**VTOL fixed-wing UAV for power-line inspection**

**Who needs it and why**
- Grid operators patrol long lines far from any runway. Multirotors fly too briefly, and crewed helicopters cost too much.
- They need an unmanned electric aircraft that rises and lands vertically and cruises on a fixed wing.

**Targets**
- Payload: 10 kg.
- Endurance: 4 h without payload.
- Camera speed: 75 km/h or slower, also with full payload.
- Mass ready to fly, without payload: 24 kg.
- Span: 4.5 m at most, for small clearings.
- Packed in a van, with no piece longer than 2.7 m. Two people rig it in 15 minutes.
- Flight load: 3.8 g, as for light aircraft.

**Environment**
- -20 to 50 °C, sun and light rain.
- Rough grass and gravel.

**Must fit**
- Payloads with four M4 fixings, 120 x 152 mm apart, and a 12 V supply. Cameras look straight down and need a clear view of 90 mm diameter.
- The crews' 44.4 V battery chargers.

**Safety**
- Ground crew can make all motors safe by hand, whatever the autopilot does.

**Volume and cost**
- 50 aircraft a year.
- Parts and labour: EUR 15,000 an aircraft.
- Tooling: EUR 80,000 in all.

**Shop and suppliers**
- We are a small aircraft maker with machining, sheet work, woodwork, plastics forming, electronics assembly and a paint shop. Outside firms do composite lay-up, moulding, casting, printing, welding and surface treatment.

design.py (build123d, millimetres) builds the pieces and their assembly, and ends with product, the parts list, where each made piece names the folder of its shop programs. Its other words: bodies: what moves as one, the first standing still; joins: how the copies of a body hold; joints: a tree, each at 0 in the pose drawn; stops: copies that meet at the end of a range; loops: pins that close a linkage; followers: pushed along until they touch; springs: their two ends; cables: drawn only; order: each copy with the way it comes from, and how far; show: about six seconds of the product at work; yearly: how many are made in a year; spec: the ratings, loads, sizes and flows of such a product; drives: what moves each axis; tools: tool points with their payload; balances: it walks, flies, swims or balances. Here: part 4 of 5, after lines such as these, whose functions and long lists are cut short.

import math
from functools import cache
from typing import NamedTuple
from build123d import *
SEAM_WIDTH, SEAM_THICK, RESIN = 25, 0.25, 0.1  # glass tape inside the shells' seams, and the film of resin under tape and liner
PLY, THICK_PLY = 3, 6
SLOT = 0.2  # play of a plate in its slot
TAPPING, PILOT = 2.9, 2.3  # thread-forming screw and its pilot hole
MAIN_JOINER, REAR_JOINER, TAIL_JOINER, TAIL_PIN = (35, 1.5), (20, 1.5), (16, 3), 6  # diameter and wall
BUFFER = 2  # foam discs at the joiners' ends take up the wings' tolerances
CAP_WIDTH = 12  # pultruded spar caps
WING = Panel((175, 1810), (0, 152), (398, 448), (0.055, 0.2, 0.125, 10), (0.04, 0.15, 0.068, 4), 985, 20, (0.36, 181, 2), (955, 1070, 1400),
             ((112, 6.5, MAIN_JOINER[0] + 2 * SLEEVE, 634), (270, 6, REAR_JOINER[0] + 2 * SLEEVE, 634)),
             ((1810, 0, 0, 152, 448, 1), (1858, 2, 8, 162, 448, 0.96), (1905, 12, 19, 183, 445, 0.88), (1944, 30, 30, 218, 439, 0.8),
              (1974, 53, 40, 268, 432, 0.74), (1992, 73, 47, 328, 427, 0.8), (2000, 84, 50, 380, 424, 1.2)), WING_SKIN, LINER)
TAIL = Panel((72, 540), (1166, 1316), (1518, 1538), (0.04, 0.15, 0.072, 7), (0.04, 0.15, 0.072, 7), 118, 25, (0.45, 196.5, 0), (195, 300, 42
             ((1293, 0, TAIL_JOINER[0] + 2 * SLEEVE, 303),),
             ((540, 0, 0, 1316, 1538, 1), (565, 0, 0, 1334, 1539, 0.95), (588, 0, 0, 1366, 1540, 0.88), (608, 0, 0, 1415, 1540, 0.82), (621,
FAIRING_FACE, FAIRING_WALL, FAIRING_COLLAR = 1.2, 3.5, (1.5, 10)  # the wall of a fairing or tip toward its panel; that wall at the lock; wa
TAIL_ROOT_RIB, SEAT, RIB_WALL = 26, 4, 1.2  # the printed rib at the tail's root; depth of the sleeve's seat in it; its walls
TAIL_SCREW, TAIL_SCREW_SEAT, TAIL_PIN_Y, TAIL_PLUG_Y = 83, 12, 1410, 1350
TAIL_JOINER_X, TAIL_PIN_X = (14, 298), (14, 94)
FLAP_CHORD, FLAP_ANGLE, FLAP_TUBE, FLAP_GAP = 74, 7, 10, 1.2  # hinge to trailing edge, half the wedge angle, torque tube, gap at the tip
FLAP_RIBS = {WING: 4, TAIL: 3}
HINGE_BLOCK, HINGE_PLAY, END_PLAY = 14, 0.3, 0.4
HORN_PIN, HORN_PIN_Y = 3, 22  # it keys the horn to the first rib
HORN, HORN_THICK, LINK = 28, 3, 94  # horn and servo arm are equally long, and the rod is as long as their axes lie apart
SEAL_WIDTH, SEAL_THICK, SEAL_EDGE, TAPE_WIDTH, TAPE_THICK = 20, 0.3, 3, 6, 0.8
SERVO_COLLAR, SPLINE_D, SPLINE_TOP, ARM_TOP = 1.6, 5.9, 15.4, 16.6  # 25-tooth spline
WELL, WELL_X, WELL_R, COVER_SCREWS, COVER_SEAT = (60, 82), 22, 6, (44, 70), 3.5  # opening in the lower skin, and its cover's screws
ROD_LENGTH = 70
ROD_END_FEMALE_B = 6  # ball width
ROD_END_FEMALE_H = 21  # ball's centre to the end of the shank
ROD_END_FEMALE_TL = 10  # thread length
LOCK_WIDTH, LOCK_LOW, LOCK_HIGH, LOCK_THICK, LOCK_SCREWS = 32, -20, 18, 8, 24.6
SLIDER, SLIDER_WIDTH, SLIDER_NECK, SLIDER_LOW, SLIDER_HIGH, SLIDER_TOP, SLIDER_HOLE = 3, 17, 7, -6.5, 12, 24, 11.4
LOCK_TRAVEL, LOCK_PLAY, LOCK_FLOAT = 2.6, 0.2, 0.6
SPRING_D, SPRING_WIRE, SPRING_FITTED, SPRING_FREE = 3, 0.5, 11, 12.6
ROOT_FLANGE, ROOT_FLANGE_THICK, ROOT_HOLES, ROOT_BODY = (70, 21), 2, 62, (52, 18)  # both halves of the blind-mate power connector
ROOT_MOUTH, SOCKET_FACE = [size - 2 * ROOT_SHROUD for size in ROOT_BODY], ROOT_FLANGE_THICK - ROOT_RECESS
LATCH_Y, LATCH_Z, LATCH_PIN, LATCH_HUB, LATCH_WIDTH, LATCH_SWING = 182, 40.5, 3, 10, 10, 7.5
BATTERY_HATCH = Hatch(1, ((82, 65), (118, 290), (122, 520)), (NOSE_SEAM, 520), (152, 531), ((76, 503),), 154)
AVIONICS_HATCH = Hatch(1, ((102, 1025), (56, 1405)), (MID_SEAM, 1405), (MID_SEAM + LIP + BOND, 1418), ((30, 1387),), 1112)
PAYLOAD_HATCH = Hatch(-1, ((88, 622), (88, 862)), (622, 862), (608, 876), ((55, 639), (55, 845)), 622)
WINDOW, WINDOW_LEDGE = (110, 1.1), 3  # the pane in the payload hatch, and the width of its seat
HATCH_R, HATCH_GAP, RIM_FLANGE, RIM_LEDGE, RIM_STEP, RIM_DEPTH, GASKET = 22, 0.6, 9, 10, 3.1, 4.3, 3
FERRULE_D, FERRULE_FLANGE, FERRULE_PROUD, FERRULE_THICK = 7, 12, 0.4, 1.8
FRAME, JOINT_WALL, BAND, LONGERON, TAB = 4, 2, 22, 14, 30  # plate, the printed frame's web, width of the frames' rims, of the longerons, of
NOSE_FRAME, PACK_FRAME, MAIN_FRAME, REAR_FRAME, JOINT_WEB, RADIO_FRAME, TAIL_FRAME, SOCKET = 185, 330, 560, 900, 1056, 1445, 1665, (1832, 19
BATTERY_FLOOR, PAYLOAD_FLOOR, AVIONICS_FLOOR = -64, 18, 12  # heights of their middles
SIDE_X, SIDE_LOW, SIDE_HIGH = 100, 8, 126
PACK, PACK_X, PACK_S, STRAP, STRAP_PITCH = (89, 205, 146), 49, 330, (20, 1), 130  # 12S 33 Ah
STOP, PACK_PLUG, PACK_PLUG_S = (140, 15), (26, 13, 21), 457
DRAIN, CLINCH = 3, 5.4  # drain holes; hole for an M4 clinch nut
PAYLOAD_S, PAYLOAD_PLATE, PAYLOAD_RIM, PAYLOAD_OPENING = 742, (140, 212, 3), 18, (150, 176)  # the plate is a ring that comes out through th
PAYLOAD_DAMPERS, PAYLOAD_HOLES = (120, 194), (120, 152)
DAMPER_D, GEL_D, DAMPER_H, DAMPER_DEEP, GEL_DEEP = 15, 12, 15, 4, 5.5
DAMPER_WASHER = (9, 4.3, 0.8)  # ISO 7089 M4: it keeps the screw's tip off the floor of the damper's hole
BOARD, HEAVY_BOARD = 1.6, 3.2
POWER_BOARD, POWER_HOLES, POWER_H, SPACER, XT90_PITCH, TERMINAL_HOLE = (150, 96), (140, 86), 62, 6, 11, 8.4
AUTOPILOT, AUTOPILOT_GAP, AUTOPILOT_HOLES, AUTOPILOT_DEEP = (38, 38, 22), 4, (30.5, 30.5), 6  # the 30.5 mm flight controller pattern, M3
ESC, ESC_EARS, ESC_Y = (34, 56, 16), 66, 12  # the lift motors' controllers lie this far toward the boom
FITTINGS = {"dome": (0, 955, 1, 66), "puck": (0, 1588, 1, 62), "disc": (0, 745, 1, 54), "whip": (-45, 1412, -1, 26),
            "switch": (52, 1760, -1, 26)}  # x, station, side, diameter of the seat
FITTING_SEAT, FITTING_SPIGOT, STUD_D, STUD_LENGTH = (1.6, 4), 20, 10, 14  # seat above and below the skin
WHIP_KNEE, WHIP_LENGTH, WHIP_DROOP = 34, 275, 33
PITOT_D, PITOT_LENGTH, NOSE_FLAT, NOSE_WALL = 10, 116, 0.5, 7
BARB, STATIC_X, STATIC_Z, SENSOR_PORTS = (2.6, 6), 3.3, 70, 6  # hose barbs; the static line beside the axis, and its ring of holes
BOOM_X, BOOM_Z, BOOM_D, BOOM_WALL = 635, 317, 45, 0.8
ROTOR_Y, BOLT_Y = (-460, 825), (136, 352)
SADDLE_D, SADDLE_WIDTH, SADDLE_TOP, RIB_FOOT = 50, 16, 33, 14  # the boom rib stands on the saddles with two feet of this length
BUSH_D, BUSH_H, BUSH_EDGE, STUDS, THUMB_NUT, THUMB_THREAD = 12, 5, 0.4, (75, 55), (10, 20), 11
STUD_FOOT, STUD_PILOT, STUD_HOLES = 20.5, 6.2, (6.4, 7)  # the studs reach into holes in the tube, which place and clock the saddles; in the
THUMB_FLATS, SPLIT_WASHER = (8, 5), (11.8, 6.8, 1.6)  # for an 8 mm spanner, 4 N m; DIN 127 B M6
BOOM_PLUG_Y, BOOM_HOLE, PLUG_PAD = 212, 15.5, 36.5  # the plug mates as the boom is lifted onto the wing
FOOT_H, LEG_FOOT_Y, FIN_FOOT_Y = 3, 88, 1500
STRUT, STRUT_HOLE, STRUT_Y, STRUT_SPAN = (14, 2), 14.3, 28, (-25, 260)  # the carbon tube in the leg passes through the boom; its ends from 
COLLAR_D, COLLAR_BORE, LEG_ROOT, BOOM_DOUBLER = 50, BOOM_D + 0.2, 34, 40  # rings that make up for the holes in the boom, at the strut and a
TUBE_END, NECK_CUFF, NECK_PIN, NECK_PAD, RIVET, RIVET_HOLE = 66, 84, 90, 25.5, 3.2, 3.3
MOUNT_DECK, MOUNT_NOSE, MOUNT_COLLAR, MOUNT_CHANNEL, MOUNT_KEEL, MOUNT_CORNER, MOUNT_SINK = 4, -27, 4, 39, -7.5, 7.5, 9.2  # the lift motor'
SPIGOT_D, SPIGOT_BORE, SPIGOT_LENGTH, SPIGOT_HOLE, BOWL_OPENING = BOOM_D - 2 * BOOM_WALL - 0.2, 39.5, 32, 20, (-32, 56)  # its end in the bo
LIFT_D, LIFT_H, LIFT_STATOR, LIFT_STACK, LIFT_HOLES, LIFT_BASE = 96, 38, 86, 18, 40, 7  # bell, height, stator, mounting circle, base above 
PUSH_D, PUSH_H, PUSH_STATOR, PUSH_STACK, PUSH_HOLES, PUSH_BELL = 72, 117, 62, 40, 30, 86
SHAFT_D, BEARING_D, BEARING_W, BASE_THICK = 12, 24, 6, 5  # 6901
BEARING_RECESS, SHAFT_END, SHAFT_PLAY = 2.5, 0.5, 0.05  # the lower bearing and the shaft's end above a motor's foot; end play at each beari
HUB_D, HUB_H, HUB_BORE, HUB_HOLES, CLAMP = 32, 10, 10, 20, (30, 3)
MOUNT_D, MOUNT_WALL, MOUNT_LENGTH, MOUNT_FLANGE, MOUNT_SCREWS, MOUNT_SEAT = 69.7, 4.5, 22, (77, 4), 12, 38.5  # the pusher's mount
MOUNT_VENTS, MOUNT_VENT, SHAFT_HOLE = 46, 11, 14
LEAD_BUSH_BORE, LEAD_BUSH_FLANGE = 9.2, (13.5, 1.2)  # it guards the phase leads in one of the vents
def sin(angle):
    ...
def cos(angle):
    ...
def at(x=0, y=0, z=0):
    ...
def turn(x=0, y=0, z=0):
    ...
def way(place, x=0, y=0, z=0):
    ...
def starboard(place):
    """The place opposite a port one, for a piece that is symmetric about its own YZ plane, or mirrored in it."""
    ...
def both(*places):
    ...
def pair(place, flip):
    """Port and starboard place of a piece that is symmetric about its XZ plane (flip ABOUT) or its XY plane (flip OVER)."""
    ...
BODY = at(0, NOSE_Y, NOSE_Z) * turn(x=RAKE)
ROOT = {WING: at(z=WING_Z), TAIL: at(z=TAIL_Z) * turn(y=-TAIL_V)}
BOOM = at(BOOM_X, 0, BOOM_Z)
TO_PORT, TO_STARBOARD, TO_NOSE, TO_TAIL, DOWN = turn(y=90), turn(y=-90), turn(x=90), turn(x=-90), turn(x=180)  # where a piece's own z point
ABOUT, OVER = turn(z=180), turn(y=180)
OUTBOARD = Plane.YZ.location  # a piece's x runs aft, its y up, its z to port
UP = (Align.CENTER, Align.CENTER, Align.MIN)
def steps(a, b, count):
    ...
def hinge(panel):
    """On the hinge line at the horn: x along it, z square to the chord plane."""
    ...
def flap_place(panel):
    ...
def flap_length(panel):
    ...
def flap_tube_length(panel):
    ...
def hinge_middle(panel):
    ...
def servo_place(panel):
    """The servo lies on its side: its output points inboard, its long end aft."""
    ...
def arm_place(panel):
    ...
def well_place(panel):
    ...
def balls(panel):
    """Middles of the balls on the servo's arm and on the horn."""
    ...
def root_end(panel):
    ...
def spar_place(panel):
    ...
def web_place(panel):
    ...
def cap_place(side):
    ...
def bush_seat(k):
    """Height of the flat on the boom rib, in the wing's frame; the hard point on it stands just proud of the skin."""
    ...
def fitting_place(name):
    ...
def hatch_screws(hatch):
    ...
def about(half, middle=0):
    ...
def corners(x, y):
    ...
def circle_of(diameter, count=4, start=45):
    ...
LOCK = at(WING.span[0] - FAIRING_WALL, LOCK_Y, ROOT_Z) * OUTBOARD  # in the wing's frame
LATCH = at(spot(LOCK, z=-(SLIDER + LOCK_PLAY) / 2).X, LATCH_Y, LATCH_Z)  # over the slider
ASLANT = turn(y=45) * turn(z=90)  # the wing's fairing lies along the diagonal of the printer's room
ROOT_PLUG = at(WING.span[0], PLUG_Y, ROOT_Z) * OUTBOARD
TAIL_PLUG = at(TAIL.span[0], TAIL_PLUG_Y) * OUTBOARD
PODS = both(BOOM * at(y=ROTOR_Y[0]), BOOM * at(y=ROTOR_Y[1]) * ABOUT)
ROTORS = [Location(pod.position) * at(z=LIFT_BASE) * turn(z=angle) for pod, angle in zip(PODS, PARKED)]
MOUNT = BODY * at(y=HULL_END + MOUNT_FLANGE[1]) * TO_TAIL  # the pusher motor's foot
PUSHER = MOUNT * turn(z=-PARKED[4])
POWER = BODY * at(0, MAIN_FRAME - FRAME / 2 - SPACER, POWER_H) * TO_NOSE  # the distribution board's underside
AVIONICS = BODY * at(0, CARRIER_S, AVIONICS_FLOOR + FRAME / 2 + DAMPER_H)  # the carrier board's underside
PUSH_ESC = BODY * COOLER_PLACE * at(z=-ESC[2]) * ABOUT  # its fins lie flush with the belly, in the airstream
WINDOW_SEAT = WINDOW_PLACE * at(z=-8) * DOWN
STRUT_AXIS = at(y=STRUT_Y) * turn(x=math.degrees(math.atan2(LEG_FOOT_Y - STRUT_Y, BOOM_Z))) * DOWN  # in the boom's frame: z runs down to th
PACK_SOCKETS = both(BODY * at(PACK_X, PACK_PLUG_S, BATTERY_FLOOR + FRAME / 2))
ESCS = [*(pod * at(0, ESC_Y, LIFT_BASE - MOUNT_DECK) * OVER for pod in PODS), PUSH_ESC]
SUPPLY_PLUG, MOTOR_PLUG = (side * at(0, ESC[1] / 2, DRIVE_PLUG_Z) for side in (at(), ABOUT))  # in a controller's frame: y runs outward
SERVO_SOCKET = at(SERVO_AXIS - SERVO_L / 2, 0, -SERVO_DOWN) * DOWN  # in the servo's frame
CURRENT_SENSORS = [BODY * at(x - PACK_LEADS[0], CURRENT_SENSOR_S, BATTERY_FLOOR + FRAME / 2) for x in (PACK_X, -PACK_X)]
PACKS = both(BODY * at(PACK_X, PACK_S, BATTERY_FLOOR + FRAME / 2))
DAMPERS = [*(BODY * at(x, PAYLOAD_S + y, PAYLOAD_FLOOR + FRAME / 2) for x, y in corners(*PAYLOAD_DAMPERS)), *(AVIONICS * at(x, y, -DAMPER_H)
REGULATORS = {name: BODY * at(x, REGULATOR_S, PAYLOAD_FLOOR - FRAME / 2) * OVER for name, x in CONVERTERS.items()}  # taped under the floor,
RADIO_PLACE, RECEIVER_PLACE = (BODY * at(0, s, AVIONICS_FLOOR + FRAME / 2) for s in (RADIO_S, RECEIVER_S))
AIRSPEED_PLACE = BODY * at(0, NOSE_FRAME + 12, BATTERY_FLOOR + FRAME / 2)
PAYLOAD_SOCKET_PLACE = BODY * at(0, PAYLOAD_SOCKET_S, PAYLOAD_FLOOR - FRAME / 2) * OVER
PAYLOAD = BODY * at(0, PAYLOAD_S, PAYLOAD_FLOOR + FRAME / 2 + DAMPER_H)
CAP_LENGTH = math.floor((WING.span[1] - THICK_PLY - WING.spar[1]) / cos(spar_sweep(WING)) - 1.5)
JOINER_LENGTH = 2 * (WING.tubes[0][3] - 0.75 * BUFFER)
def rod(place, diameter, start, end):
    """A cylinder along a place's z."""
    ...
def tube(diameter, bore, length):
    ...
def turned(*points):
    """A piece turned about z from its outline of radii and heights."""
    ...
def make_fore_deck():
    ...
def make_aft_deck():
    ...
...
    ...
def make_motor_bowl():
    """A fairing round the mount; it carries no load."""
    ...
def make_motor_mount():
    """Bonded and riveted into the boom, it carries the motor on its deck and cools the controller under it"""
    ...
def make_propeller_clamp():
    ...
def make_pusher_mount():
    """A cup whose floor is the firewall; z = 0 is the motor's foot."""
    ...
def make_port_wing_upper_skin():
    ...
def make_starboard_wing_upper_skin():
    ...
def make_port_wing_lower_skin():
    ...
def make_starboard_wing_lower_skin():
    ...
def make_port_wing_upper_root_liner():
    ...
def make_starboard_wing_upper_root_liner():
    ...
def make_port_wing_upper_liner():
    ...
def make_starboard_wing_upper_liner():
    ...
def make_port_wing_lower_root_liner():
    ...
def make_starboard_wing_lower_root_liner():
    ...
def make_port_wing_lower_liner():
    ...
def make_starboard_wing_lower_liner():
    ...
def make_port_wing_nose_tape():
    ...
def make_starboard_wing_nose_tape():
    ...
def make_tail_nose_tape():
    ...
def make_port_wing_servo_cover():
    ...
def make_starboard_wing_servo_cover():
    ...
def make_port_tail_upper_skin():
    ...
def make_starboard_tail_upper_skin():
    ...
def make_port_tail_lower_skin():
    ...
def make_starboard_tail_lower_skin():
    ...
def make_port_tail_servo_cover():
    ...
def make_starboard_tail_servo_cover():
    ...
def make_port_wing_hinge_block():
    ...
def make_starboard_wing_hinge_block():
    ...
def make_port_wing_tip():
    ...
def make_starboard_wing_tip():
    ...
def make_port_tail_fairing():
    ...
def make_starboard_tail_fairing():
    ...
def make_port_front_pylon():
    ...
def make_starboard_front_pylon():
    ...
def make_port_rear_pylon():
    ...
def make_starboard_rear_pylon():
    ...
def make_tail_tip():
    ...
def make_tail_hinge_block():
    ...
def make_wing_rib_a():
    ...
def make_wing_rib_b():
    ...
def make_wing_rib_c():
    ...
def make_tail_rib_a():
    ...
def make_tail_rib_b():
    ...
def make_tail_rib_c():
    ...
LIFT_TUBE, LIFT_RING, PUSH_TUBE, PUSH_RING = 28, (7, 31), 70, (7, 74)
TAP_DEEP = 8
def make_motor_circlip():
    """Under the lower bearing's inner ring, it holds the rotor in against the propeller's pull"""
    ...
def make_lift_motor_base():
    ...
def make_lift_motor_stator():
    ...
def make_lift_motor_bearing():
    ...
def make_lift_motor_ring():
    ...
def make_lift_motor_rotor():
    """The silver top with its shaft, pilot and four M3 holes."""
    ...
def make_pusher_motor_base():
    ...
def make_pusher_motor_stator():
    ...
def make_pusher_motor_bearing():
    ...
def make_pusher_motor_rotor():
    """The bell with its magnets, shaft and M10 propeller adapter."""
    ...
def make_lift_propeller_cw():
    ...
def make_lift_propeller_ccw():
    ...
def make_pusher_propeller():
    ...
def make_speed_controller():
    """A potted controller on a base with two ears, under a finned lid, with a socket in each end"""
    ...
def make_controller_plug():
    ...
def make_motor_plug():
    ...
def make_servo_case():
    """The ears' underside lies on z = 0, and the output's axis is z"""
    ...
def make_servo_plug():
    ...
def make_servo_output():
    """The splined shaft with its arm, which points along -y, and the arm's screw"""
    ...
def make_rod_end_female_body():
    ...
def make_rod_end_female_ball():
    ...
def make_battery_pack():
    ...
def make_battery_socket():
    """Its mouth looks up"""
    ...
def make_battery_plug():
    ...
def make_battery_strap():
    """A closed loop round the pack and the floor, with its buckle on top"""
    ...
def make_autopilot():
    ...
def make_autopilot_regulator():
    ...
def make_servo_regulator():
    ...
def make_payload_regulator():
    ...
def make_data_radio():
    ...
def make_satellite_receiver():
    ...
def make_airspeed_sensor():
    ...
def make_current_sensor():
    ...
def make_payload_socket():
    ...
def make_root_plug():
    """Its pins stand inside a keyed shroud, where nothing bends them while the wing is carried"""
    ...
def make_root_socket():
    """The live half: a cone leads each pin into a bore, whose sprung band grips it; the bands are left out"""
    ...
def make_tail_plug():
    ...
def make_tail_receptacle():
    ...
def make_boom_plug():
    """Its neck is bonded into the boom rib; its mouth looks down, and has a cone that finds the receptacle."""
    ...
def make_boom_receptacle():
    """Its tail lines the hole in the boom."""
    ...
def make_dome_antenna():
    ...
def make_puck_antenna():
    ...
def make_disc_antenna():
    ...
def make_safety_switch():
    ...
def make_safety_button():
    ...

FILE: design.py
def make_whip_antenna():
    """It is folded back at its knuckle."""
    blade = way((BODY * fitting_place("whip")).inverse(), 0, cos(WHIP_DROOP), -sin(WHIP_DROOP))
    with BuildPart() as part:
        add(turned((0, -STUD_LENGTH), (STUD_D / 2, -STUD_LENGTH), (STUD_D / 2, 0), (10, 0), (10, 4), (8, 6), (8, WHIP_KNEE), (0, WHIP_KNEE)))
        with Locations((0, 0, WHIP_KNEE)):
            Sphere(10)
        add(Solid.make_cone(9, 4.5, WHIP_LENGTH, Plane((0, 0, WHIP_KNEE), z_dir=blade)))
    return part.part


def make_pitot_tube():
    """The bore on its axis takes the total pressure; a ring of holes leads the static pressure to a second barb."""
    r = PITOT_D / 2
    with BuildPart() as part:
        add(turned((0, -STUD_LENGTH), (STUD_D / 2, -STUD_LENGTH), (STUD_D / 2, 0), (r + 2.5, 0), (r + 2, 5), (r, 9), (r, PITOT_LENGTH - 14), (r - 1, PITOT_LENGTH - 6), (2, PITOT_LENGTH), (0, PITOT_LENGTH)))
        for x, end in ((0, PITOT_LENGTH), (STATIC_X, STATIC_Z)):
            add(rod(at(x), BARB[0], -STUD_LENGTH - BARB[1], -STUD_LENGTH))
            add(rod(at(x), 1.6, -STUD_LENGTH - BARB[1], end), mode=Mode.SUBTRACT)
        add(at(z=STATIC_Z - 1) * tube(2 * STATIC_X + 2, 2 * STATIC_X - 2, 2), mode=Mode.SUBTRACT)
        add([rod(at(z=STATIC_Z) * turn(z=angle) * TO_PORT, 0.8, STATIC_X, PITOT_D) for angle in steps(45, 315, 3)], mode=Mode.SUBTRACT)
    return part.part


def damper(diameter, deep):
    with BuildPart() as part:
        Cylinder(diameter / 2, DAMPER_H, align=UP)
        add([rod(at(), 4, z, z + deep) for z in (0, DAMPER_H - deep)], mode=Mode.SUBTRACT)
    return part.part


def make_damper():
    return damper(DAMPER_D, DAMPER_DEEP)


def make_gel_mount():
    """The autopilot on its board rings at about 25 Hz on four of them, a third of the rotors' speed."""
    return damper(GEL_D, GEL_DEEP)


# ================================================================ standard parts
def socket_screw(head, key, floor):
    with BuildPart() as part:
        add(turned(*head))
        with BuildSketch(Plane.XY.offset(floor)):
            RegularPolygon(key / 2, 6, major_radius=False)
        extrude(amount=10, mode=Mode.SUBTRACT)
    return part.part


def shank(d, length):
    return (0, -length), (0.38 * d, -length), (d / 2, 0.12 * d - length)


def cap_screw(d, length):
    """ISO 4762"""
    r, key = {3: (2.75, 2.5), 4: (3.5, 3)}[d]
    return socket_screw((*shank(d, length), (d / 2, 0), (r, 0), (r, 0.9 * d), (r - 0.08 * d, d), (0, d)), key, 0.45 * d)


def button_screw(length):
    """ISO 7380 M4"""
    return socket_screw((*shank(4, length), (2, 0), (3.8, 0), (3.8, 0.33), (3.45, 0.88), (2.6, 1.7), (1.55, 2.2), (0, 2.2)), 2.5, 0.9)


def sunk_screw(d, length):
    """ISO 10642"""
    r = 1.12 * d
    return socket_screw((*shank(d, length), (d / 2, d / 2 - r), (r, 0), (0, 0)), {3: 2, 4: 2.5}[d], -0.44 * d)


def tapping_screw(length):
    with BuildPart() as part:
        add(turned((0, -length), (0.3, -length), (TAPPING / 2, 2.3 - length), (TAPPING / 2, 0), (2.75, 0), (2.75, 1.4), (1.8, 2.4), (0, 2.4)))
        with Locations((0, 0, 2.4)), PolarLocations(0, 2, angular_range=180):
            Box(3, 0.7, 2.6, mode=Mode.SUBTRACT)
    return part.part


def nut(d, flats, high, collar=0):
    with BuildPart() as part:
        with BuildSketch():
            RegularPolygon(flats / 2, 6, major_radius=False)
        extrude(amount=high)
        if collar:
            Cylinder(0.47 * flats, high + collar, align=UP)
        Cylinder(d / 2, high + collar, align=UP, mode=Mode.SUBTRACT)
    return part.part


def stud(d, length):
    return turned(*shank(d, length), (d / 2, 0), (0, 0))


def make_hatch_insert():
    return turned((2, 0), (2.5, 0), (2.5, -6), (2, -6))


def make_lead_bush():
    diameter, thick = LEAD_BUSH_FLANGE
    with BuildPart() as part:
        Cylinder(diameter / 2, thick, align=UP)
        Cylinder((MOUNT_VENT - SLOT) / 2, thick + MOUNT_FLANGE[1] - SLOT, align=UP)
        Hole(LEAD_BUSH_BORE / 2)
    return part.part


def make_board_spacer():
    return tube(6, 3.2, SPACER)


def make_main_buffer():
    return tube(MAIN_JOINER[0] - 1, 0, BUFFER)


def make_rear_buffer():
    return tube(REAR_JOINER[0] - 1, 0, BUFFER)


def make_split_washer():
    return tube(*SPLIT_WASHER)


def make_neck_rivet():
    """As set, with its rounded blind end inside the tube."""
    back = SPIGOT_BORE / 2 - NECK_PAD - 0.15
    return turned((0, 1.3), (1, 1.3), (2.2, 1), (3.35, 0.45), (3.35, 0), (RIVET / 2, 0), (RIVET / 2, back), (2.3, back - 0.5), (2.3, back - 1.6), (1.5, back - 3.6), (0.7, back - 4.4), (0, back - 4.4))


def make_clinch_nut():
    return turned((2, -0.9), (CLINCH / 2, -0.9), (CLINCH / 2, 0), (3.95, 0), (3.95, 2), (2, 2))


def dowel(diameter, length):
    """ISO 2338"""
    r = diameter / 2
    return turned((0, 0), (r - 0.3, 0), (r, 0.3), (r, length - 0.3), (r - 0.3, length), (0, length))


def make_damper_washer():
    return tube(*DAMPER_WASHER)


def make_lock_washer():
    return tube(12, 6.4, 1.6)


def make_pusher_washer():
    return tube(20, 10.5, 2)


# ================================================================ assembly
W, T = ROOT[WING], ROOT[TAIL]
PANELS = (WING, TAIL)
HATCHES = (BATTERY_HATCH, AVIONICS_HATCH, PAYLOAD_HATCH)
FERRULES = [BODY * place for hatch in HATCHES for place in hatch_screws(hatch)]
SEATS = {name: BODY * fitting_place(name) for name in FITTINGS}
FLAPS = {panel: ROOT[panel] * flap_place(panel) for panel in PANELS}
RADIAL = [MOUNT * at(z=-MOUNT_FLANGE[1] - MOUNT_SCREWS) * turn(z=angle) * TO_PORT for angle in steps(0, 270, 3)]
BUSH_SEATS = both(*[W * at(BOOM_X, y, bush_seat(k)) for k, y in enumerate(BOLT_Y)])
EYE = TO_NOSE * turn(z=90)  # a rod end's shank points aft


def sides(places):
    """Port and starboard copies, panel by panel: port wing, starboard wing, port tail, starboard tail."""
    return [copy for panel in PANELS for copy in both(*[ROOT[panel] * place for place in places(panel)])]


def flap_rib_places(panel):
    return [flap_place(panel) * at(x) for x in steps(HORN_THICK + PLY / 2, HORN_THICK + flap_length(panel) - PLY / 2, FLAP_RIBS[panel] - 1)]


def flap_middle(panel):
    return FLAPS[panel] * at(HORN_THICK + flap_length(panel) / 2)


def seal_place(panel):
    return flap_middle(panel) * turn(x=-FLAP_ANGLE) * at(0, -SEAL_EDGE - SEAL_WIDTH / 2, FLAP_CHORD * sin(FLAP_ANGLE) + TAPE_THICK)


def tape_place(panel):
    return seal_place(panel) * at(0, (TAPE_WIDTH - SEAL_WIDTH) / 2, -TAPE_THICK)


def output_place(panel):
    return arm_place(panel) * at(y=LINK) * hinge(panel).inverse() * servo_place(panel)


if __name__ == "__main__":
    tapping, ball, eye = tapping_screw(9.5), make_rod_end_female_ball(), make_rod_end_female_body()

    assembly = Compound(children=[
        BODY * at(y=MAIN_FRAME) * make_main_frame(),  # Main frame-1
        BODY * at(y=NOSE_FRAME) * make_nose_frame(),  # Nose frame-1
        BODY * at(y=PACK_FRAME) * make_pack_frame(),  # Pack frame-1
        BODY * at(y=REAR_FRAME) * make_rear_frame(),  # Rear frame-1
        BODY * make_joint_frame(),  # Joint frame-1
        BODY * at(y=RADIO_FRAME) * make_radio_frame(),  # Radio frame-1
        BODY * at(y=TAIL_FRAME) * make_tail_frame(),  # Tail frame-1
        *[place * make_longeron() for place in pair(BODY, OVER)],  # Longeron
        BODY * make_port_seam_tape(),  # Port seam tape-1
        BODY * make_starboard_seam_tape(),  # Starboard seam tape-1
        *[place * make_side_plate() for place in both(BODY * at(SIDE_X))],  # Side plate
        BODY * at(z=BATTERY_FLOOR) * make_battery_floor(),  # Battery floor-1
        BODY * at(z=PAYLOAD_FLOOR) * make_payload_floor(),  # Payload floor-1
        BODY * at(z=AVIONICS_FLOOR) * make_avionics_floor(),  # Avionics floor-1
        *[BODY * at(0, s, BATTERY_FLOOR + (FRAME + THICK_PLY) / 2) * make_pack_stop() for s in about((PACK[1] + STOP[1]) / 2 + 1, PACK_S)],  # Pack stop
        BODY * make_fore_belly(),  # Fore belly-1
        BODY * make_aft_belly(),  # Aft belly-1
        BODY * make_fore_deck(),  # Fore deck-1
        BODY * make_aft_deck(),  # Aft deck-1
        BODY * make_nose_cap(),  # Nose cap-1
        BODY * make_tail_cap(),  # Tail cap-1
        BODY * make_tail_socket(),  # Tail socket-1
        make_ventral_fin(),  # Ventral fin-1
        BODY * make_battery_hatch(),  # Battery hatch-1
        BODY * make_avionics_hatch(),  # Avionics hatch-1
        BODY * make_payload_hatch(),  # Payload hatch-1
        BODY * make_window_bezel(),  # Window bezel-1
        BODY * WINDOW_SEAT * make_payload_window(),  # Payload window-1
        BODY * make_battery_rim(),  # Battery rim-1
        BODY * make_avionics_rim(),  # Avionics rim-1
        BODY * make_payload_rim(),  # Payload rim-1
        BODY * make_battery_gasket(),  # Battery gasket-1
        BODY * make_avionics_gasket(),  # Avionics gasket-1
        BODY * make_payload_gasket(),  # Payload gasket-1
        BODY * make_battery_tongue(),  # Battery tongue-1
        BODY * make_avionics_tongue(),  # Avionics tongue-1
        *[place * make_hatch_ferrule() for place in FERRULES],  # Hatch ferrule
        *[place * at(z=-RIM_STEP) * make_hatch_insert() for place in FERRULES],  # Hatch insert
        *[place * at(z=FERRULE_PROUD) * make_hatch_thumb_screw() for place in FERRULES[:2]],  # Hatch thumb screw
        *[place * at(z=FERRULE_PROUD) * button_screw(10) for place in FERRULES[2:]],  # Hatch screw, nylon patch
        SEATS["dome"] * make_dome_seat(),  # Dome seat-1
        SEATS["puck"] * make_puck_seat(),  # Puck seat-1
        SEATS["disc"] * make_disc_seat(),  # Disc seat-1
        SEATS["whip"] * make_whip_seat(),  # Whip seat-1
        SEATS["switch"] * make_switch_seat(),  # Switch seat-1
        SEATS["dome"] * at(z=FITTING_SEAT[0]) * make_dome_antenna(),  # Dome antenna-1
        SEATS["puck"] * at(z=FITTING_SEAT[0]) * make_puck_antenna(),  # Puck antenna-1
        SEATS["disc"] * at(z=FITTING_SEAT[0]) * make_disc_antenna(),  # Disc antenna-1
        SEATS["whip"] * at(z=FITTING_SEAT[0]) * make_whip_antenna(),  # Whip antenna-1
        SEATS["switch"] * at(z=FITTING_SEAT[0]) * make_safety_switch(),  # Safety switch-1
        SEATS["switch"] * at(z=FITTING_SEAT[0]) * make_safety_button(),  # Safety button-1
        *[place * at(z=-FITTING_SEAT[1]) * DOWN * nut(STUD_D, 16, 5) for place in SEATS.values()],  # Fitting nut
        BODY * at(y=NOSE_FLAT) * TO_NOSE * make_pitot_tube(),  # Pitot tube-1
        BODY * at(y=NOSE_WALL) * TO_TAIL * nut(STUD_D, 16, 5),  # Pitot nut-1
        *[place * make_foot() for place in (*both(at(BOOM_X, LEG_FOOT_Y, FOOT_H)), at(0, FIN_FOOT_Y, FOOT_H))],  # Foot

        *[place * make_battery_pack() for place in PACKS],  # Battery pack
        *[place * make_battery_socket() for place in PACK_SOCKETS],  # Battery socket
        *[place * at(z=PACK_PLUG[2]) * make_battery_plug() for place in PACK_SOCKETS],  # Battery plug
        *[BODY * at(x, s, BATTERY_FLOOR + FRAME / 2) * make_battery_strap() for x, s in strap_places()],  # Battery strap
        *[place * make_current_sensor() for place in CURRENT_SENSORS],  # Current sensor
        POWER * make_distribution_board(),  # Distribution board-1
        *[POWER * at(x, y, -SPACER) * make_board_spacer() for x, y in corners(*POWER_HOLES)],  # Board spacer
        *[POWER * at(x, y, HEAVY_BOARD) * cap_screw(3, 20) for x, y in corners(*POWER_HOLES)],  # Board screw
        *[POWER * at(x, y, -SPACER - FRAME) * DOWN * nut(3, 5.5, 2.4, 1.6) for x, y in corners(*POWER_HOLES)],  # Board nut
        AVIONICS * make_carrier_board(),  # Carrier board-1
        AVIONICS * at(z=BOARD) * make_autopilot(),  # Autopilot-1
        *[AVIONICS * at(x, y) * DOWN * cap_screw(3, 6) for x, y in corners(*AUTOPILOT_HOLES)],  # Autopilot screw, thread lock
        PAYLOAD * make_payload_plate(),  # Payload plate-1
        *[place * make_damper() for place in DAMPERS[:4]],  # Damper
        *[place * make_gel_mount() for place in DAMPERS[4:]],  # Gel mount
        *[place * at(z=-FRAME) * DOWN * make_damper_washer() for place in DAMPERS[:4]],  # Damper washer
        *[place * at(z=-FRAME - DAMPER_WASHER[2] * (k < 4)) * DOWN * button_screw(8) for k, place in enumerate(DAMPERS)],  # Damper screw, thread lock
        *[place * at(z=DAMPER_H + PAYLOAD_PLATE[2]) * button_screw(6) for place in DAMPERS[:4]],  # Payload plate screw, thread lock
        *[PAYLOAD * at(x, y, PAYLOAD_PLATE[2]) * make_clinch_nut() for x, y in corners(*PAYLOAD_HOLES)],  # Payload nut
        *[place * at(z=DAMPER_H + BOARD) * button_screw(6) for place in DAMPERS[4:]],  # Carrier screw, thread lock
        *[REGULATORS[name] * make_autopilot_regulator() for name in ("autopilot", "backup")],  # Autopilot regulator
        REGULATORS["payload"] * make_payload_regulator(),  # Payload regulator-1
        REGULATORS["servos"] * make_servo_regulator(),  # Servo regulator-1
        PAYLOAD_SOCKET_PLACE * make_payload_socket(),  # Payload socket-1
        RADIO_PLACE * make_data_radio(),  # Data radio-1
        RECEIVER_PLACE * make_satellite_receiver(),  # Satellite receiver-1
        AIRSPEED_PLACE * make_airspeed_sensor(),  # Airspeed sensor-1
        *[place * make_speed_controller() for place in ESCS],  # Speed controller
        *[place * SUPPLY_PLUG * make_controller_plug() for place in ESCS],  # Controller plug
        *[place * MOTOR_PLUG * make_motor_plug() for place in ESCS],  # Motor plug
        *[place * at(0, y, 2) * cap_screw(3, 6) for place in ESCS[:4] for y in about(ESC_EARS / 2)],  # Controller screw, thread lock
        BODY * make_controller_seat(),  # Controller seat-1
        *[PUSH_ESC * at(0, y, 2) * tapping for y in about(ESC_EARS / 2)],  # Pusher controller screw

        MOUNT * make_pusher_mount(),  # Pusher mount-1
        MOUNT * at(MOUNT_VENTS / 2, 0, -MOUNT_FLANGE[1] - LEAD_BUSH_FLANGE[1]) * make_lead_bush(),  # Lead bush-1
        *[place * at(z=MOUNT_SEAT) * button_screw(8) for place in RADIAL],  # Mount screw, thread lock
        *[MOUNT * at(x, y, -MOUNT_FLANGE[1]) * DOWN * cap_screw(4, 8) for x, y in circle_of(PUSH_HOLES)],  # Pusher motor screw, thread lock
        MOUNT * make_pusher_motor_base(),  # Pusher motor base-1
        MOUNT * make_pusher_motor_stator(),  # Pusher motor stator-1
        *[MOUNT * at(z=z) * make_pusher_motor_bearing() for z in (BEARING_RECESS, PUSH_TUBE - BEARING_W)],  # Pusher motor bearing
        PUSHER * make_pusher_motor_rotor(),  # Pusher motor rotor-1
        PUSHER * make_motor_circlip(),  # Pusher motor circlip-1
        PUSHER * at(z=PUSH_H + HUB_H) * OVER * make_pusher_propeller(),  # Pusher propeller-1
        PUSHER * at(z=PUSH_H + HUB_H) * make_pusher_washer(),  # Pusher washer-1
        PUSHER * at(z=PUSH_H + HUB_H + 2) * nut(HUB_BORE, 16, 8.4, 3),  # Pusher nut-1

        W * at(0.5 - WING.span[0], *WING.tubes[0][:2]) * TO_PORT * make_main_centre_sleeve(),  # Main centre sleeve-1
        W * at(0.5 - WING.span[0], *WING.tubes[1][:2]) * TO_PORT * make_rear_centre_sleeve(),  # Rear centre sleeve-1
        W * at(-JOINER_LENGTH / 2, *WING.tubes[0][:2]) * TO_PORT * make_main_joiner(),  # Main joiner-1
        W * at(-JOINER_LENGTH / 2, *WING.tubes[1][:2]) * TO_PORT * make_rear_joiner(),  # Rear joiner-1
        W * ASLANT.inverse() * make_port_wing_fairing(),  # Port wing fairing-1
        starboard(W * ASLANT.inverse()) * make_starboard_wing_fairing(),  # Starboard wing fairing-1
        *[place * make_lock_housing() for place in both(W * LOCK)],  # Lock housing
        *[place * make_lock_slider() for place in both(W * LOCK * at(z=-(SLIDER + LOCK_PLAY) / 2))],  # Lock slider
        *[place * make_lock_spring() for place in both(W * LOCK * at(0, SLIDER_LOW - SPRING_FITTED, -(SLIDER + LOCK_PLAY) / 2) * TO_TAIL)],  # Lock spring
        *[place * make_latch_lever() for place in both(W * LATCH)],  # Latch lever
        *[place * dowel(LATCH_PIN, LATCH_WIDTH) for place in both(W * LATCH * at(-LATCH_WIDTH / 2) * TO_PORT)],  # Latch pin
        *[place * sunk_screw(3, 10) for place in both(*[W * LOCK * at(x, 0, FAIRING_WALL) for x in about(LOCK_SCREWS / 2)])],  # Lock screw, thread lock
        *[place * make_lock_pin() for place in both(W * LOCK * at(z=FAIRING_WALL))],  # Lock pin
        *[place * make_lock_washer() for place in both(W * LOCK * at(z=FAIRING_WALL + THICK_PLY))],  # Lock washer
        *[place * nut(6, 10, 5.2, 1.8) for place in both(W * LOCK * at(z=FAIRING_WALL + THICK_PLY + 1.6))],  # Lock nut
        *[place * make_root_socket() for place in both(W * ROOT_PLUG)],  # Root socket
        *[place * make_root_plug() for place in both(W * ROOT_PLUG)],  # Root plug
        *[place * tapping for place in both(*[W * ROOT_PLUG * at(x, 0, SOCKET_FACE) for x in about(ROOT_HOLES / 2)])],  # Socket screw
        *[place * make_plug_doubler() for place in both(W * ROOT_PLUG * at(z=1.5 * THICK_PLY))],  # Plug doubler
        *[place * tapping_screw(13) for place in both(*[W * ROOT_PLUG * at(x, 0, -ROOT_FLANGE_THICK) * DOWN for x in about(ROOT_HOLES / 2)])],  # Plug screw

        W * make_port_wing_upper_skin(),  # Port wing upper skin-1
        W * make_starboard_wing_upper_skin(),  # Starboard wing upper skin-1
        W * make_port_wing_lower_skin(),  # Port wing lower skin-1
        W * make_starboard_wing_lower_skin(),  # Starboard wing lower skin-1
        W * make_port_wing_upper_root_liner(),  # Port wing upper root liner-1
        W * make_starboard_wing_upper_root_liner(),  # Starboard wing upper root liner-1
        W * make_port_wing_lower_root_liner(),  # Port wing lower root liner-1
        W * make_starboard_wing_lower_root_liner(),  # Starboard wing lower root liner-1
        W * make_port_wing_upper_liner(),  # Port wing upper liner-1
        W * make_starboard_wing_upper_liner(),  # Starboard wing upper liner-1
        W * make_port_wing_lower_liner(),  # Port wing lower liner-1
        W * make_starboard_wing_lower_liner(),  # Starboard wing lower liner-1
        W * make_port_wing_nose_tape(),  # Port wing nose tape-1
        W * make_starboard_wing_nose_tape(),  # Starboard wing nose tape-1
        W * make_port_wing_tip(),  # Port wing tip-1
        W * make_starboard_wing_tip(),  # Starboard wing tip-1
        W * make_port_wing_hinge_block(),  # Port wing hinge block-1
        W * make_starboard_wing_hinge_block(),  # Starboard wing hinge block-1
        *[place * make_middle_hinge() for place in both(W * hinge_middle(WING))],  # Middle hinge
        W * make_port_wing_servo_cover(),  # Port wing servo cover-1
        W * make_starboard_wing_servo_cover(),  # Starboard wing servo cover-1
        *[place * make_wing_root_rib() for place in both(W * at(WING.span[0] + THICK_PLY / 2))],  # Wing root rib
        *[place * make_wing_rib_a() for place in both(W * at(WING.ribs[0]))],  # Wing rib A
        *[place * make_wing_rib_b() for place in both(W * at(WING.ribs[1]))],  # Wing rib B
        *[place * make_wing_rib_c() for place in both(W * at(WING.ribs[2]))],  # Wing rib C
        *[place * make_wing_tip_rib() for place in both(W * at(WING.span[1] - THICK_PLY / 2))],  # Wing tip rib
        *[place * make_boom_rib() for place in both(W * at(BOOM_X))],  # Boom rib
        *[place * make_wing_spar_web() for place in pair(W * spar_place(WING), ABOUT)],  # Wing spar web
        *[place * make_wing_rear_web() for place in pair(W * web_place(WING), ABOUT)],  # Wing rear web
        *[place * make_spar_cap() for place in both(W * cap_place(1))],  # Upper spar cap
        *[place * make_spar_cap() for place in both(W * cap_place(-1))],  # Lower spar cap
        *[place * make_main_wing_sleeve() for place in both(W * at(WING.span[0], *WING.tubes[0][:2]) * TO_PORT)],  # Main wing sleeve
        *[place * make_rear_wing_sleeve() for place in both(W * at(WING.span[0], *WING.tubes[1][:2]) * TO_PORT)],  # Rear wing sleeve
        *[place * make_main_buffer() for place in both(W * at(WING.tubes[0][3], *WING.tubes[0][:2]) * TO_STARBOARD)],  # Main buffer
        *[place * make_rear_buffer() for place in both(W * at(WING.tubes[1][3], *WING.tubes[1][:2]) * TO_STARBOARD)],  # Rear buffer
        *[place * make_hard_point() for place in BUSH_SEATS],  # Hard point
        *[place * make_boom_plug() for place in both(BOOM * at(0, BOOM_PLUG_Y, PLUG_PAD))],  # Boom plug

        T * make_port_tail_fairing(),  # Port tail fairing-1
        starboard(T) * make_starboard_tail_fairing(),  # Starboard tail fairing-1
        T * make_port_tail_upper_skin(),  # Port tail upper skin-1
        starboard(T) * make_starboard_tail_upper_skin(),  # Starboard tail upper skin-1
        T * make_port_tail_lower_skin(),  # Port tail lower skin-1
        starboard(T) * make_starboard_tail_lower_skin(),  # Starboard tail lower skin-1
        T * make_port_tail_servo_cover(),  # Port tail servo cover-1
        starboard(T) * make_starboard_tail_servo_cover(),  # Starboard tail servo cover-1
        *[place * make_tail_nose_tape() for place in pair(T, OVER)],  # Tail nose tape
        *[place * make_tail_tip() for place in pair(T, OVER)],  # Tail tip
        *[place * make_tail_hinge_block() for place in pair(T, OVER)],  # Tail hinge block
        *[place * make_tail_root_rib() for place in pair(T, OVER)],  # Tail root rib
        *[place * make_tail_rib_a() for place in both(T * at(TAIL.ribs[0]))],  # Tail rib A
        *[place * make_tail_rib_b() for place in both(T * at(TAIL.ribs[1]))],  # Tail rib B
        *[place * make_tail_rib_c() for place in both(T * at(TAIL.ribs[2]))],  # Tail rib C
        *[place * make_tail_tip_rib() for place in both(T * at(TAIL.span[1] - THICK_PLY / 2))],  # Tail tip rib
        *[place * make_tail_spar_web() for place in pair(T * spar_place(TAIL), ABOUT)],  # Tail spar web
        *[place * make_tail_rear_web() for place in pair(T * web_place(TAIL), ABOUT)],  # Tail rear web
        *[place * make_tail_sleeve() for place in both(T * at(root_end(TAIL) - SEAT, TAIL.tubes[0][0]) * TO_PORT)],  # Tail sleeve
        *[place * make_tail_joiner() for place in both(T * at(TAIL_JOINER_X[0], TAIL.tubes[0][0]) * OUTBOARD)],  # Tail joiner
        *[place * make_tail_pin() for place in both(T * at(TAIL_PIN_X[0], TAIL_PIN_Y) * TO_PORT)],  # Tail pin
        *[place * cap_screw(3, 8) for place in both(T * at(TAIL_SCREW, TAIL.tubes[0][0], TAIL_SCREW_SEAT))],  # Tail screw, nylon patch
        *[place * make_tail_receptacle() for place in both(T * TAIL_PLUG)],  # Tail receptacle
        *[place * make_tail_plug() for place in both(T * TAIL_PLUG)],  # Tail plug

        *[place * side * make_aileron_skin() for place in both(flap_middle(WING)) for side in (at(), OVER)],  # Aileron skin
        *[place * side * make_ruddervator_skin() for place in both(flap_middle(TAIL)) for side in (at(), OVER)],  # Ruddervator skin
        *[place * make_aileron_tube() for place in both(FLAPS[WING] * at(3 - HINGE_BLOCK) * TO_PORT)],  # Aileron tube
        *[place * make_ruddervator_tube() for place in both(FLAPS[TAIL] * at(3 - HINGE_BLOCK) * TO_PORT)],  # Ruddervator tube
        *[place * make_aileron_gap_film() for place in both(seal_place(WING))],  # Aileron gap film
        *[place * make_ruddervator_gap_film() for place in both(seal_place(TAIL))],  # Ruddervator gap film
        *[place * make_aileron_tape() for place in both(tape_place(WING))],  # Aileron tape
        *[place * make_ruddervator_tape() for place in both(tape_place(TAIL))],  # Ruddervator tape
        *[place * make_flap_rib() for place in sides(flap_rib_places)],  # Flap rib
        *[place * make_horn() for place in sides(lambda panel: [flap_place(panel) * at(HORN_THICK / 2)])],  # Horn
        *[place * dowel(HORN_PIN, HORN_THICK + PLY) for place in sides(lambda panel: [flap_place(panel) * at(y=HORN_PIN_Y) * TO_PORT])],  # Horn pin
        *[place * make_servo_frame() for place in sides(lambda panel: [well_place(panel)])],  # Servo frame
        *[place * make_servo_case() for panel in PANELS for place in pair(ROOT[panel] * servo_place(panel), ABOUT)],  # Servo case
        *[place * make_servo_output() for place in sides(lambda panel: [output_place(panel)])],  # Servo output
        *[place * make_servo_plug() for place in sides(lambda panel: [servo_place(panel) * SERVO_SOCKET])],  # Servo plug
        *[place * tapping for place in sides(ear_screws)],  # Servo screw
        *[place * tapping for place in sides(lambda panel: [well_place(panel) * at(x, y, -COVER_SEAT) * DOWN for x, y in corners(*COVER_SCREWS)])],  # Cover screw
        *[place * eye for place in sides(lambda panel: [balls(panel)[0] * EYE, balls(panel)[1] * ABOUT * EYE])],  # Rod end
        *[place * ball for place in sides(lambda panel: [middle * EYE for middle in balls(panel)])],  # Rod end ball
        *[place * cap_screw(3, 10) for place in sides(lambda panel: [middle * at(-ROD_END_FEMALE_B / 2) * TO_STARBOARD for middle in balls(panel)])],  # Rod end screw, thread lock
        *[place * stud(3, ROD_LENGTH) for place in sides(lambda panel: [balls(panel)[1] * at(y=(ROD_LENGTH - LINK) / 2) * TO_TAIL])],  # Push rod
        *[place * at(z=ROD_END_FEMALE_H) * nut(3, 5.5, 1.5) for place in sides(lambda panel: [balls(panel)[0] * TO_TAIL, balls(panel)[1] * TO_NOSE])],  # Rod nut

        *[place * make_boom_tube() for place in both(BOOM)],  # Boom tube

        *[place * make_boom_saddle() for place in both(*[BOOM * at(y=y - SADDLE_WIDTH / 2) * TO_NOSE for y in BOLT_Y])],  # Boom saddle
        *[place * stud(6, STUDS[0]) for place in both(BOOM * at(0, BOLT_Y[0], STUD_FOOT + STUDS[0]))],  # Front stud, thread lock
        *[place * stud(6, STUDS[1]) for place in both(BOOM * at(0, BOLT_Y[1], STUD_FOOT + STUDS[1]))],  # Rear stud, thread lock
        *[place * at(z=BUSH_H) * make_split_washer() for place in BUSH_SEATS],  # Spring washer
        *[place * at(z=BUSH_H + SPLIT_WASHER[2]) * make_thumb_nut() for place in BUSH_SEATS],  # Thumb nut
        *[place * make_leg_root() for place in both(BOOM * at(y=STRUT_Y))],  # Leg root
        *[place * make_leg_strut() for place in both(BOOM * STRUT_AXIS * at(z=STRUT_SPAN[0]))],  # Leg strut
        *[place * make_leg() for place in both(BOOM)],  # Leg
        BOOM * make_port_front_pylon(),  # Port front pylon-1
        starboard(BOOM) * make_starboard_front_pylon(),  # Starboard front pylon-1
        BOOM * make_port_rear_pylon(),  # Port rear pylon-1
        starboard(BOOM) * make_starboard_rear_pylon(),  # Starboard rear pylon-1
        *[place * make_boom_doubler() for place in both(BOOM * at(y=BOOM_PLUG_Y))],  # Boom doubler
        *[place * make_boom_receptacle() for place in both(BOOM * at(0, BOOM_PLUG_Y, COLLAR_D / 2))],  # Boom receptacle
        *[pod * make_motor_bowl() for pod in PODS],  # Motor bowl
        *[pod * at(0, NECK_PIN, -NECK_PAD) * DOWN * make_neck_rivet() for pod in PODS],  # Neck rivet
        *[pod * make_motor_mount() for pod in PODS],  # Motor mount
        *[pod * at(x, y, LIFT_BASE - MOUNT_DECK) * DOWN * sunk_screw(4, 8) for pod in PODS for x, y in circle_of(LIFT_HOLES)],  # Lift motor screw, thread lock
        *[pod * at(z=LIFT_BASE) * make_lift_motor_base() for pod in PODS],  # Lift motor base
        *[pod * at(z=LIFT_BASE) * make_lift_motor_stator() for pod in PODS],  # Lift motor stator
        *[pod * at(z=LIFT_BASE + z) * make_lift_motor_bearing() for pod in PODS for z in (BEARING_RECESS, LIFT_TUBE - BEARING_W)],  # Lift motor bearing
        *[place * make_lift_motor_ring() for place in ROTORS],  # Lift motor magnet ring
        *[place * make_lift_motor_rotor() for place in ROTORS],  # Lift motor rotor
        *[place * make_motor_circlip() for place in ROTORS],  # Lift motor circlip
        *[ROTORS[k] * at(z=LIFT_H) * make_lift_propeller_cw() for k in (0, 3)],  # Lift propeller CW
        *[ROTORS[k] * at(z=LIFT_H) * make_lift_propeller_ccw() for k in (1, 2)],  # Lift propeller CCW
        *[place * at(z=LIFT_H + HUB_H) * make_propeller_clamp() for place in ROTORS],  # Propeller clamp
        *[place * at(x, y, LIFT_H + HUB_H + CLAMP[1]) * cap_screw(3, 20) for place in ROTORS for x, y in circle_of(HUB_HOLES)],  # Propeller screw, thread lock
    ])


# ================================================================ product
def xyz(v):
    return [round(c, 4) for c in v]


def of(name, *numbers):
    return [f"{name}-{n}" for n in numbers or (1,)]


def run(name, count, k=0):
    """The k-th run of so many copies."""
    return of(name, *range(k * count + 1, (k + 1) * count + 1))


def made(material, finish, *names, **more):
    return {name: {"folder": name.lower().replace(" ", "_"), "material": material, "finish": finish, **more} for name in names}


def handed(*names):
    return [f"{side} {name}" for name in names for side in SIDES]


def unit(title, material, finish, grams, threads=None):
    return {"bought": title, "material": material, "finish": finish, "grams": grams, **({"threads": threads} if threads else {})}


def standard(title, *names):
    return {name: {"bought": title} for name in names}


def thread(d, pitch, points, z, male=False):
    return [{"male": male, "d": d, "pitch": pitch, "from": xyz((x, y, z[0])), "to": xyz((x, y, z[1]))} for x, y in points]


def carbon(diameter, wall, length, lay=""):
    title = f"carbon fibre tube {diameter:g} x {diameter - 2 * wall:g}" if 2 * wall < diameter else f"carbon fibre rod {diameter:g}"
    return unit(f"{title}, cut to {length:g}{lay}", "carbon fibre", "black plastic", round(math.pi * wall * (diameter - wall) * length * CARBON, 1))


SIDES, CARBON, WHITE, BLACK, CENTRE = ("Port", "Starboard"), 0.00155, "white paint", "black plastic", [(0, 0)]
LIFT_MOTOR = "brushless outrunner motor 8618, 170 rpm/V, 12S 44.4 V, 80 A, sensorless"
PUSH_MOTOR = "brushless outrunner motor 6240, 160 rpm/V, 12S 44.4 V, 65 A, sensorless"
SERVO = "digital servo, standard size, steel gears, with potentiometer, 7.4 V, 2 N m"
SWITCH = "sealed latching push-button switch, M10 bush, 0.4 A, IP67"
ROD_END = "female rod end M3, right-hand, bore 3, 2.4 kN"
STUD_THREAD = thread(STUD_D, 1.5, CENTRE, (0, -STUD_LENGTH), True)
DAMPER_THREADS, GEL_THREADS = ([*thread(4, 0.7, CENTRE, (0, deep)), *thread(4, 0.7, CENTRE, (DAMPER_H, DAMPER_H - deep))] for deep in (DAMPER_DEEP, GEL_DEEP))
RIBS = {WING: [f"Wing rib {letter}" for letter in "ABC"], TAIL: [f"Tail rib {letter}" for letter in "ABC"]}

PIECES = {
    **made("ASA", WHITE, "Fore deck", "Aft deck", "Fore belly", "Aft belly", "Battery hatch", "Avionics hatch", "Payload hatch", "Aileron skin", "Ruddervator skin",
           *handed("wing upper skin", "wing lower skin", "tail upper skin", "tail lower skin")),
    **made("PA12", WHITE, "Nose cap", "Tail cap", "Ventral fin", "Dome seat", "Puck seat", "Disc seat", "Whip seat", "Switch seat", "Tail tip", "Tail hinge block", "Latch lever", "Motor bowl", "Leg",
           *handed("wing fairing", "wing tip", "wing hinge block", "wing servo cover", "tail fairing", "tail servo cover", "front pylon", "rear pylon")),
    **made("PA12", "white plastic", "Joint frame", "Tail socket", "Battery rim", "Avionics rim", "Payload rim", "Battery tongue", "Avionics tongue", "Tail root rib", "Servo frame",
           "Middle hinge", "Controller seat", "Window bezel"),
    **made("plywood", "plywood", "Main frame", "Nose frame", "Pack frame", "Rear frame", "Radio frame", "Tail frame", "Longeron", "Side plate", "Battery floor", "Payload floor", "Avionics floor",
           "Pack stop", "Wing root rib", "Plug doubler", *RIBS[WING], "Wing tip rib", "Wing spar web", "Wing rear web", *RIBS[TAIL], "Tail tip rib", "Tail spar web", "Tail rear web", "Flap rib"),
    **made("foam", "white plastic", *handed("wing upper root liner", "wing lower root liner", "wing upper liner", "wing lower liner")),  # rigid PMI foam
    **made("PET", "white plastic", "Aileron gap film", "Ruddervator gap film", flexible=True),
    **made("rubber EPDM", "white rubber", "Foot"),
    **made("aluminium 6061-T6", "aluminium", "Horn", "Payload plate", "Motor mount", "Hatch ferrule", "Hatch thumb screw", "Hard point", "Thumb nut", "Lock housing", "Boom saddle", "Boom doubler", "Tail joiner"),
    **made("aluminium 6061-T6", "anodised aluminium", "Boom rib", "Leg root"),  # they are bonded to carbon
    **made("aluminium 6061-T6", WHITE, "Boom tube"),
    **made("aluminium 6061-T6", "black anodised aluminium", "Propeller clamp", "Pusher mount"),
    **made("stainless steel 304", "stainless steel", "Lock slider", "Lock spring"),
    **made("stainless steel 303", "stainless steel", "Lock pin"),
    **made("FR4", "green", "Distribution board", "Carrier board"),

    "Main centre sleeve": carbon(WING.tubes[0][2], sleeve_wall(0), 2 * WING.span[0] - 1),
    "Rear centre sleeve": carbon(WING.tubes[1][2], sleeve_wall(1), 2 * WING.span[0] - 1),
    "Main wing sleeve": carbon(WING.tubes[0][2], sleeve_wall(0), WING.tubes[0][3] - WING.span[0]),
    "Rear wing sleeve": carbon(WING.tubes[1][2], sleeve_wall(1), WING.tubes[1][3] - WING.span[0]),
    "Tail sleeve": carbon(TAIL.tubes[0][2], sleeve_wall(0), TAIL.tubes[0][3] - root_end(TAIL) + SEAT),
    "Main joiner": carbon(*MAIN_JOINER, JOINER_LENGTH, ", most fibres lengthwise"),
    "Rear joiner": carbon(*REAR_JOINER, JOINER_LENGTH),
    "Leg strut": carbon(*STRUT, STRUT_SPAN[1] - STRUT_SPAN[0]),
    "Tail pin": carbon(TAIL_PIN, TAIL_PIN / 2, TAIL_PIN_X[1] - TAIL_PIN_X[0]),
    "Aileron tube": carbon(FLAP_TUBE, 1, flap_tube_length(WING)),
    "Ruddervator tube": carbon(FLAP_TUBE, 1, flap_tube_length(TAIL)),
    **{name: unit(f"pultruded carbon fibre strip {CAP_WIDTH} x {WING.spar[2]}, cut to {CAP_LENGTH}", "carbon fibre", BLACK, round(CAP_WIDTH * WING.spar[2] * CAP_LENGTH * CARBON)) for name in ("Upper spar cap", "Lower spar cap")},
    **{name: unit(f"woven glass tape {SEAM_WIDTH}, 160 g/m2, wet with epoxy", "glass fibre", "white plastic", grams)
       for names, grams in ((handed("seam tape"), 14), (handed("wing nose tape"), 13), (["Tail nose tape"], 4)) for name in names},
    "Payload window": unit(f"optical glass window {WINDOW[0]} x {WINDOW[1]}, anti-reflection coated", "glass", "clear", 26),
    **{f"{bay} gasket": unit("self-adhesive EPDM foam tape 6 x 3", "foam", "black rubber", 3) for bay in ("Battery", "Avionics", "Payload")},
    **{f"{flap} tape": unit(f"double-sided acrylic foam tape {TAPE_WIDTH} x {TAPE_THICK}", "foam", "white plastic", grams) for flap, grams in (("Aileron", 2), ("Ruddervator", 1))},

    "Lift motor base": unit(LIFT_MOTOR, "aluminium", "black anodised aluminium", 45, thread(4, 0.7, circle_of(LIFT_HOLES), (0, BASE_THICK))),
    "Lift motor stator": unit(LIFT_MOTOR, "electrical steel", "copper", 215),
    "Lift motor bearing": unit(LIFT_MOTOR, "bearing steel", "steel", 10),
    "Lift motor magnet ring": unit(LIFT_MOTOR, "steel", "black paint", 120),
    "Lift motor rotor": unit(LIFT_MOTOR, "aluminium", "aluminium", 80, thread(3, 0.5, circle_of(HUB_HOLES), (LIFT_H, LIFT_H - TAP_DEEP))),
    "Lift motor circlip": unit(LIFT_MOTOR, "spring steel", "blackened steel", 0.5),
    "Pusher motor base": unit(PUSH_MOTOR, "aluminium", "black anodised aluminium", 70, thread(4, 0.7, circle_of(PUSH_HOLES), (0, BASE_THICK))),
    "Pusher motor stator": unit(PUSH_MOTOR, "electrical steel", "copper", 330),
    "Pusher motor bearing": unit(PUSH_MOTOR, "bearing steel", "steel", 10),
    "Pusher motor rotor": unit(PUSH_MOTOR, "steel", "black paint", 300, thread(HUB_BORE, 1.5, CENTRE, (PUSH_H + HUB_H + 16, PUSH_H + HUB_H - 2), True)),
    "Pusher motor circlip": unit(PUSH_MOTOR, "spring steel", "blackened steel", 0.5),
    "Lift propeller CW": unit("carbon propeller 26 x 8.5 inch, clockwise", "carbon fibre", BLACK, 68),
    "Lift propeller CCW": unit("carbon propeller 26 x 8.5 inch, anticlockwise", "carbon fibre", BLACK, 68),
    "Pusher propeller": unit("carbon propeller 25 x 12 inch", "carbon fibre", BLACK, 105),
    "Speed controller": unit("brushless speed controller 12S 44.4 V 80 A, 120 A peak, potted, with brake and adjustable current limit", "aluminium", "black anodised aluminium", 70),
    "Controller plug": unit("keyed plug, two 4 mm contacts, 70 A, 100 A peak, and two signal pins", "PA6", BLACK, 3),
    "Motor plug": unit("keyed plug, three 4 mm contacts, 70 A, 100 A peak", "PA6", BLACK, 4),
    "Servo plug": unit("keyed 3-pin servo plug, 5 A", "PA6", BLACK, 0.5),
    "Servo case": unit(SERVO, "PA6-GF30", BLACK, 54),
    "Servo output": unit(SERVO, "aluminium", "aluminium", 6, thread(3, 0.5, [(0, -HORN)], (ARM_TOP, ARM_TOP - HORN_THICK))),
    "Rod end": unit(ROD_END, "zinc steel", "zinc steel", 4.5, thread(3, 0.5, CENTRE, (-ROD_END_FEMALE_H, ROD_END_FEMALE_TL - ROD_END_FEMALE_H))),
    "Rod end ball": unit(ROD_END, "bearing steel", "chrome", 1.5),
    "Battery pack": unit("lithium battery pack 12S 44.4 V 33 Ah, 95 A, with protection board and thermistor", "lithium polymer", "dark grey plastic", 5610),
    "Battery plug": unit("keyed anti-spark plug, two 8 mm contacts, 110 A, 300 A peak", "PA6", BLACK, 14),
    "Battery socket": unit("keyed anti-spark socket, two 8 mm contacts, 110 A, 300 A peak", "PA6", BLACK, 16),
    "Battery strap": unit("hook-and-loop battery strap 20 x 600 with buckle", "fabric", "black fabric", 12),
    "Current sensor": unit("Hall current sensor, ring, 200 A, 5 V", "PA6", BLACK, 6),
    "Autopilot": unit("autopilot module with gyroscopes, accelerometers, compass and barometer, 5 V 2.5 W", "aluminium", "orange paint", 36, thread(3, 0.5, corners(*AUTOPILOT_HOLES), (0, AUTOPILOT_DEEP))),
    "Autopilot regulator": unit("potted DC-DC converter, 60 V in, 5.3 V 5 A out", "aluminium", "black anodised aluminium", 28),
    "Servo regulator": unit("potted DC-DC converter, 60 V in, 7.4 V 10 A out", "aluminium", "black anodised aluminium", 32),
    "Payload regulator": unit("potted DC-DC converter, 60 V in, 12 V 5 A out", "aluminium", "black anodised aluminium", 32),
    "Data radio": unit("data radio and mobile-network modem, 5 V 4 W", "aluminium", "aluminium", 55),
    "Satellite receiver": unit("dual-antenna RTK satellite receiver, 5 V 1 W", "aluminium", "aluminium", 48),
    "Airspeed sensor": unit("differential pressure airspeed sensor, 5 V", "ABS", BLACK, 6),
    "Pitot tube": unit("pitot-static tube 10 x 116, M10 foot", "aluminium", WHITE, 18, STUD_THREAD),
    "Dome antenna": unit("satellite antenna, dome, M10 stud", "ASA", "white plastic", 70, STUD_THREAD),
    "Puck antenna": unit("satellite antenna, puck, M10 stud", "ASA", BLACK, 55, STUD_THREAD),
    "Disc antenna": unit("mobile-network antenna, disc, M10 stud", "ASA", "white plastic", 20, STUD_THREAD),
    "Safety switch": unit(SWITCH, "ABS", BLACK, 5, STUD_THREAD),
    "Safety button": unit(SWITCH, "ABS", "red plastic", 0.3),
    "Whip antenna": unit("blade antenna with knuckle, M10 stud", "ABS", BLACK, 45, STUD_THREAD),
    "Root plug": unit("keyed blind-mate power plug, four floating 6 mm silver-plated pins, 100 A each, and five 5 A signal pins", "PBT-GF30", BLACK, 42),
    "Root socket": unit("keyed blind-mate power socket, four 6 mm silver-plated louvre-band contacts, 100 A each, and five 5 A signal contacts", "PBT-GF30", BLACK, 46),
    "Payload socket": unit("keyed socket, two 15 A contacts and eight data pins", "PA6", "yellow plastic", 4),
    "Tail plug": unit("keyed 3-pin servo plug, 5 A", "PA6", BLACK, 1.5),
    "Tail receptacle": unit("keyed 3-pin servo socket, 5 A", "PA6", BLACK, 1.5),
    "Boom plug": unit("keyed blind-mate power plug, four floating 4 mm contacts, 70 A, 100 A peak, and four signal pins", "PA6", "yellow plastic", 12),
    "Boom receptacle": unit("keyed blind-mate power socket, four 4 mm contacts, 70 A, 100 A peak, and four signal pins", "PA6", "yellow plastic", 12),
    "Damper": unit("rubber buffer mount 15 x 15 M4, two tapped holes", "rubber", "black rubber", 6, DAMPER_THREADS),
    "Gel mount": unit("silicone gel mount 12 x 15 M4, two tapped holes, 0.6 N/mm", "silicone", "grey rubber", 3, GEL_THREADS),
    "Neck rivet": {**unit("blind rivet 3.2 x 10, dome, aluminium", "aluminium", WHITE, 0.4), "set": True},
    "Spring washer": unit("spring lock washer M6, DIN 127 B, 6.1 x 11.8 x 1.6", "stainless steel", "stainless steel", 0.9),
    **{f"{name} buffer": unit(f"self-adhesive EPDM foam disc {size[0] - 1} x {BUFFER}", "foam", "black rubber", 0.2) for name, size in (("Main", MAIN_JOINER), ("Rear", REAR_JOINER))},
    "Lead bush": unit(f"open cable bush for an {MOUNT_VENT} mm hole, nylon", "PA6", BLACK, 0.3),
    "Board spacer": unit("round spacer M3 x 6, bore 3.2, outside 6, nylon", "PA6", "white plastic", 0.14),

    **standard("TAPPING 2.9x9.5", "Socket screw", "Servo screw", "Cover screw", "Pusher controller screw"), **standard("TAPPING 2.9x13", "Plug screw"),
    **standard("CLINCH M4", "Payload nut"), **standard(f"ISO2338 {HORN_PIN}x{HORN_THICK + PLY}", "Horn pin"), **standard(f"ISO2338 {LATCH_PIN}x{LATCH_WIDTH}", "Latch pin"),
    **standard("ISO4762 M3x6", "Controller screw, thread lock", "Autopilot screw, thread lock"), **standard("ISO4762 M3x8", "Tail screw, nylon patch"), **standard("ISO4762 M3x10", "Rod end screw, thread lock"),
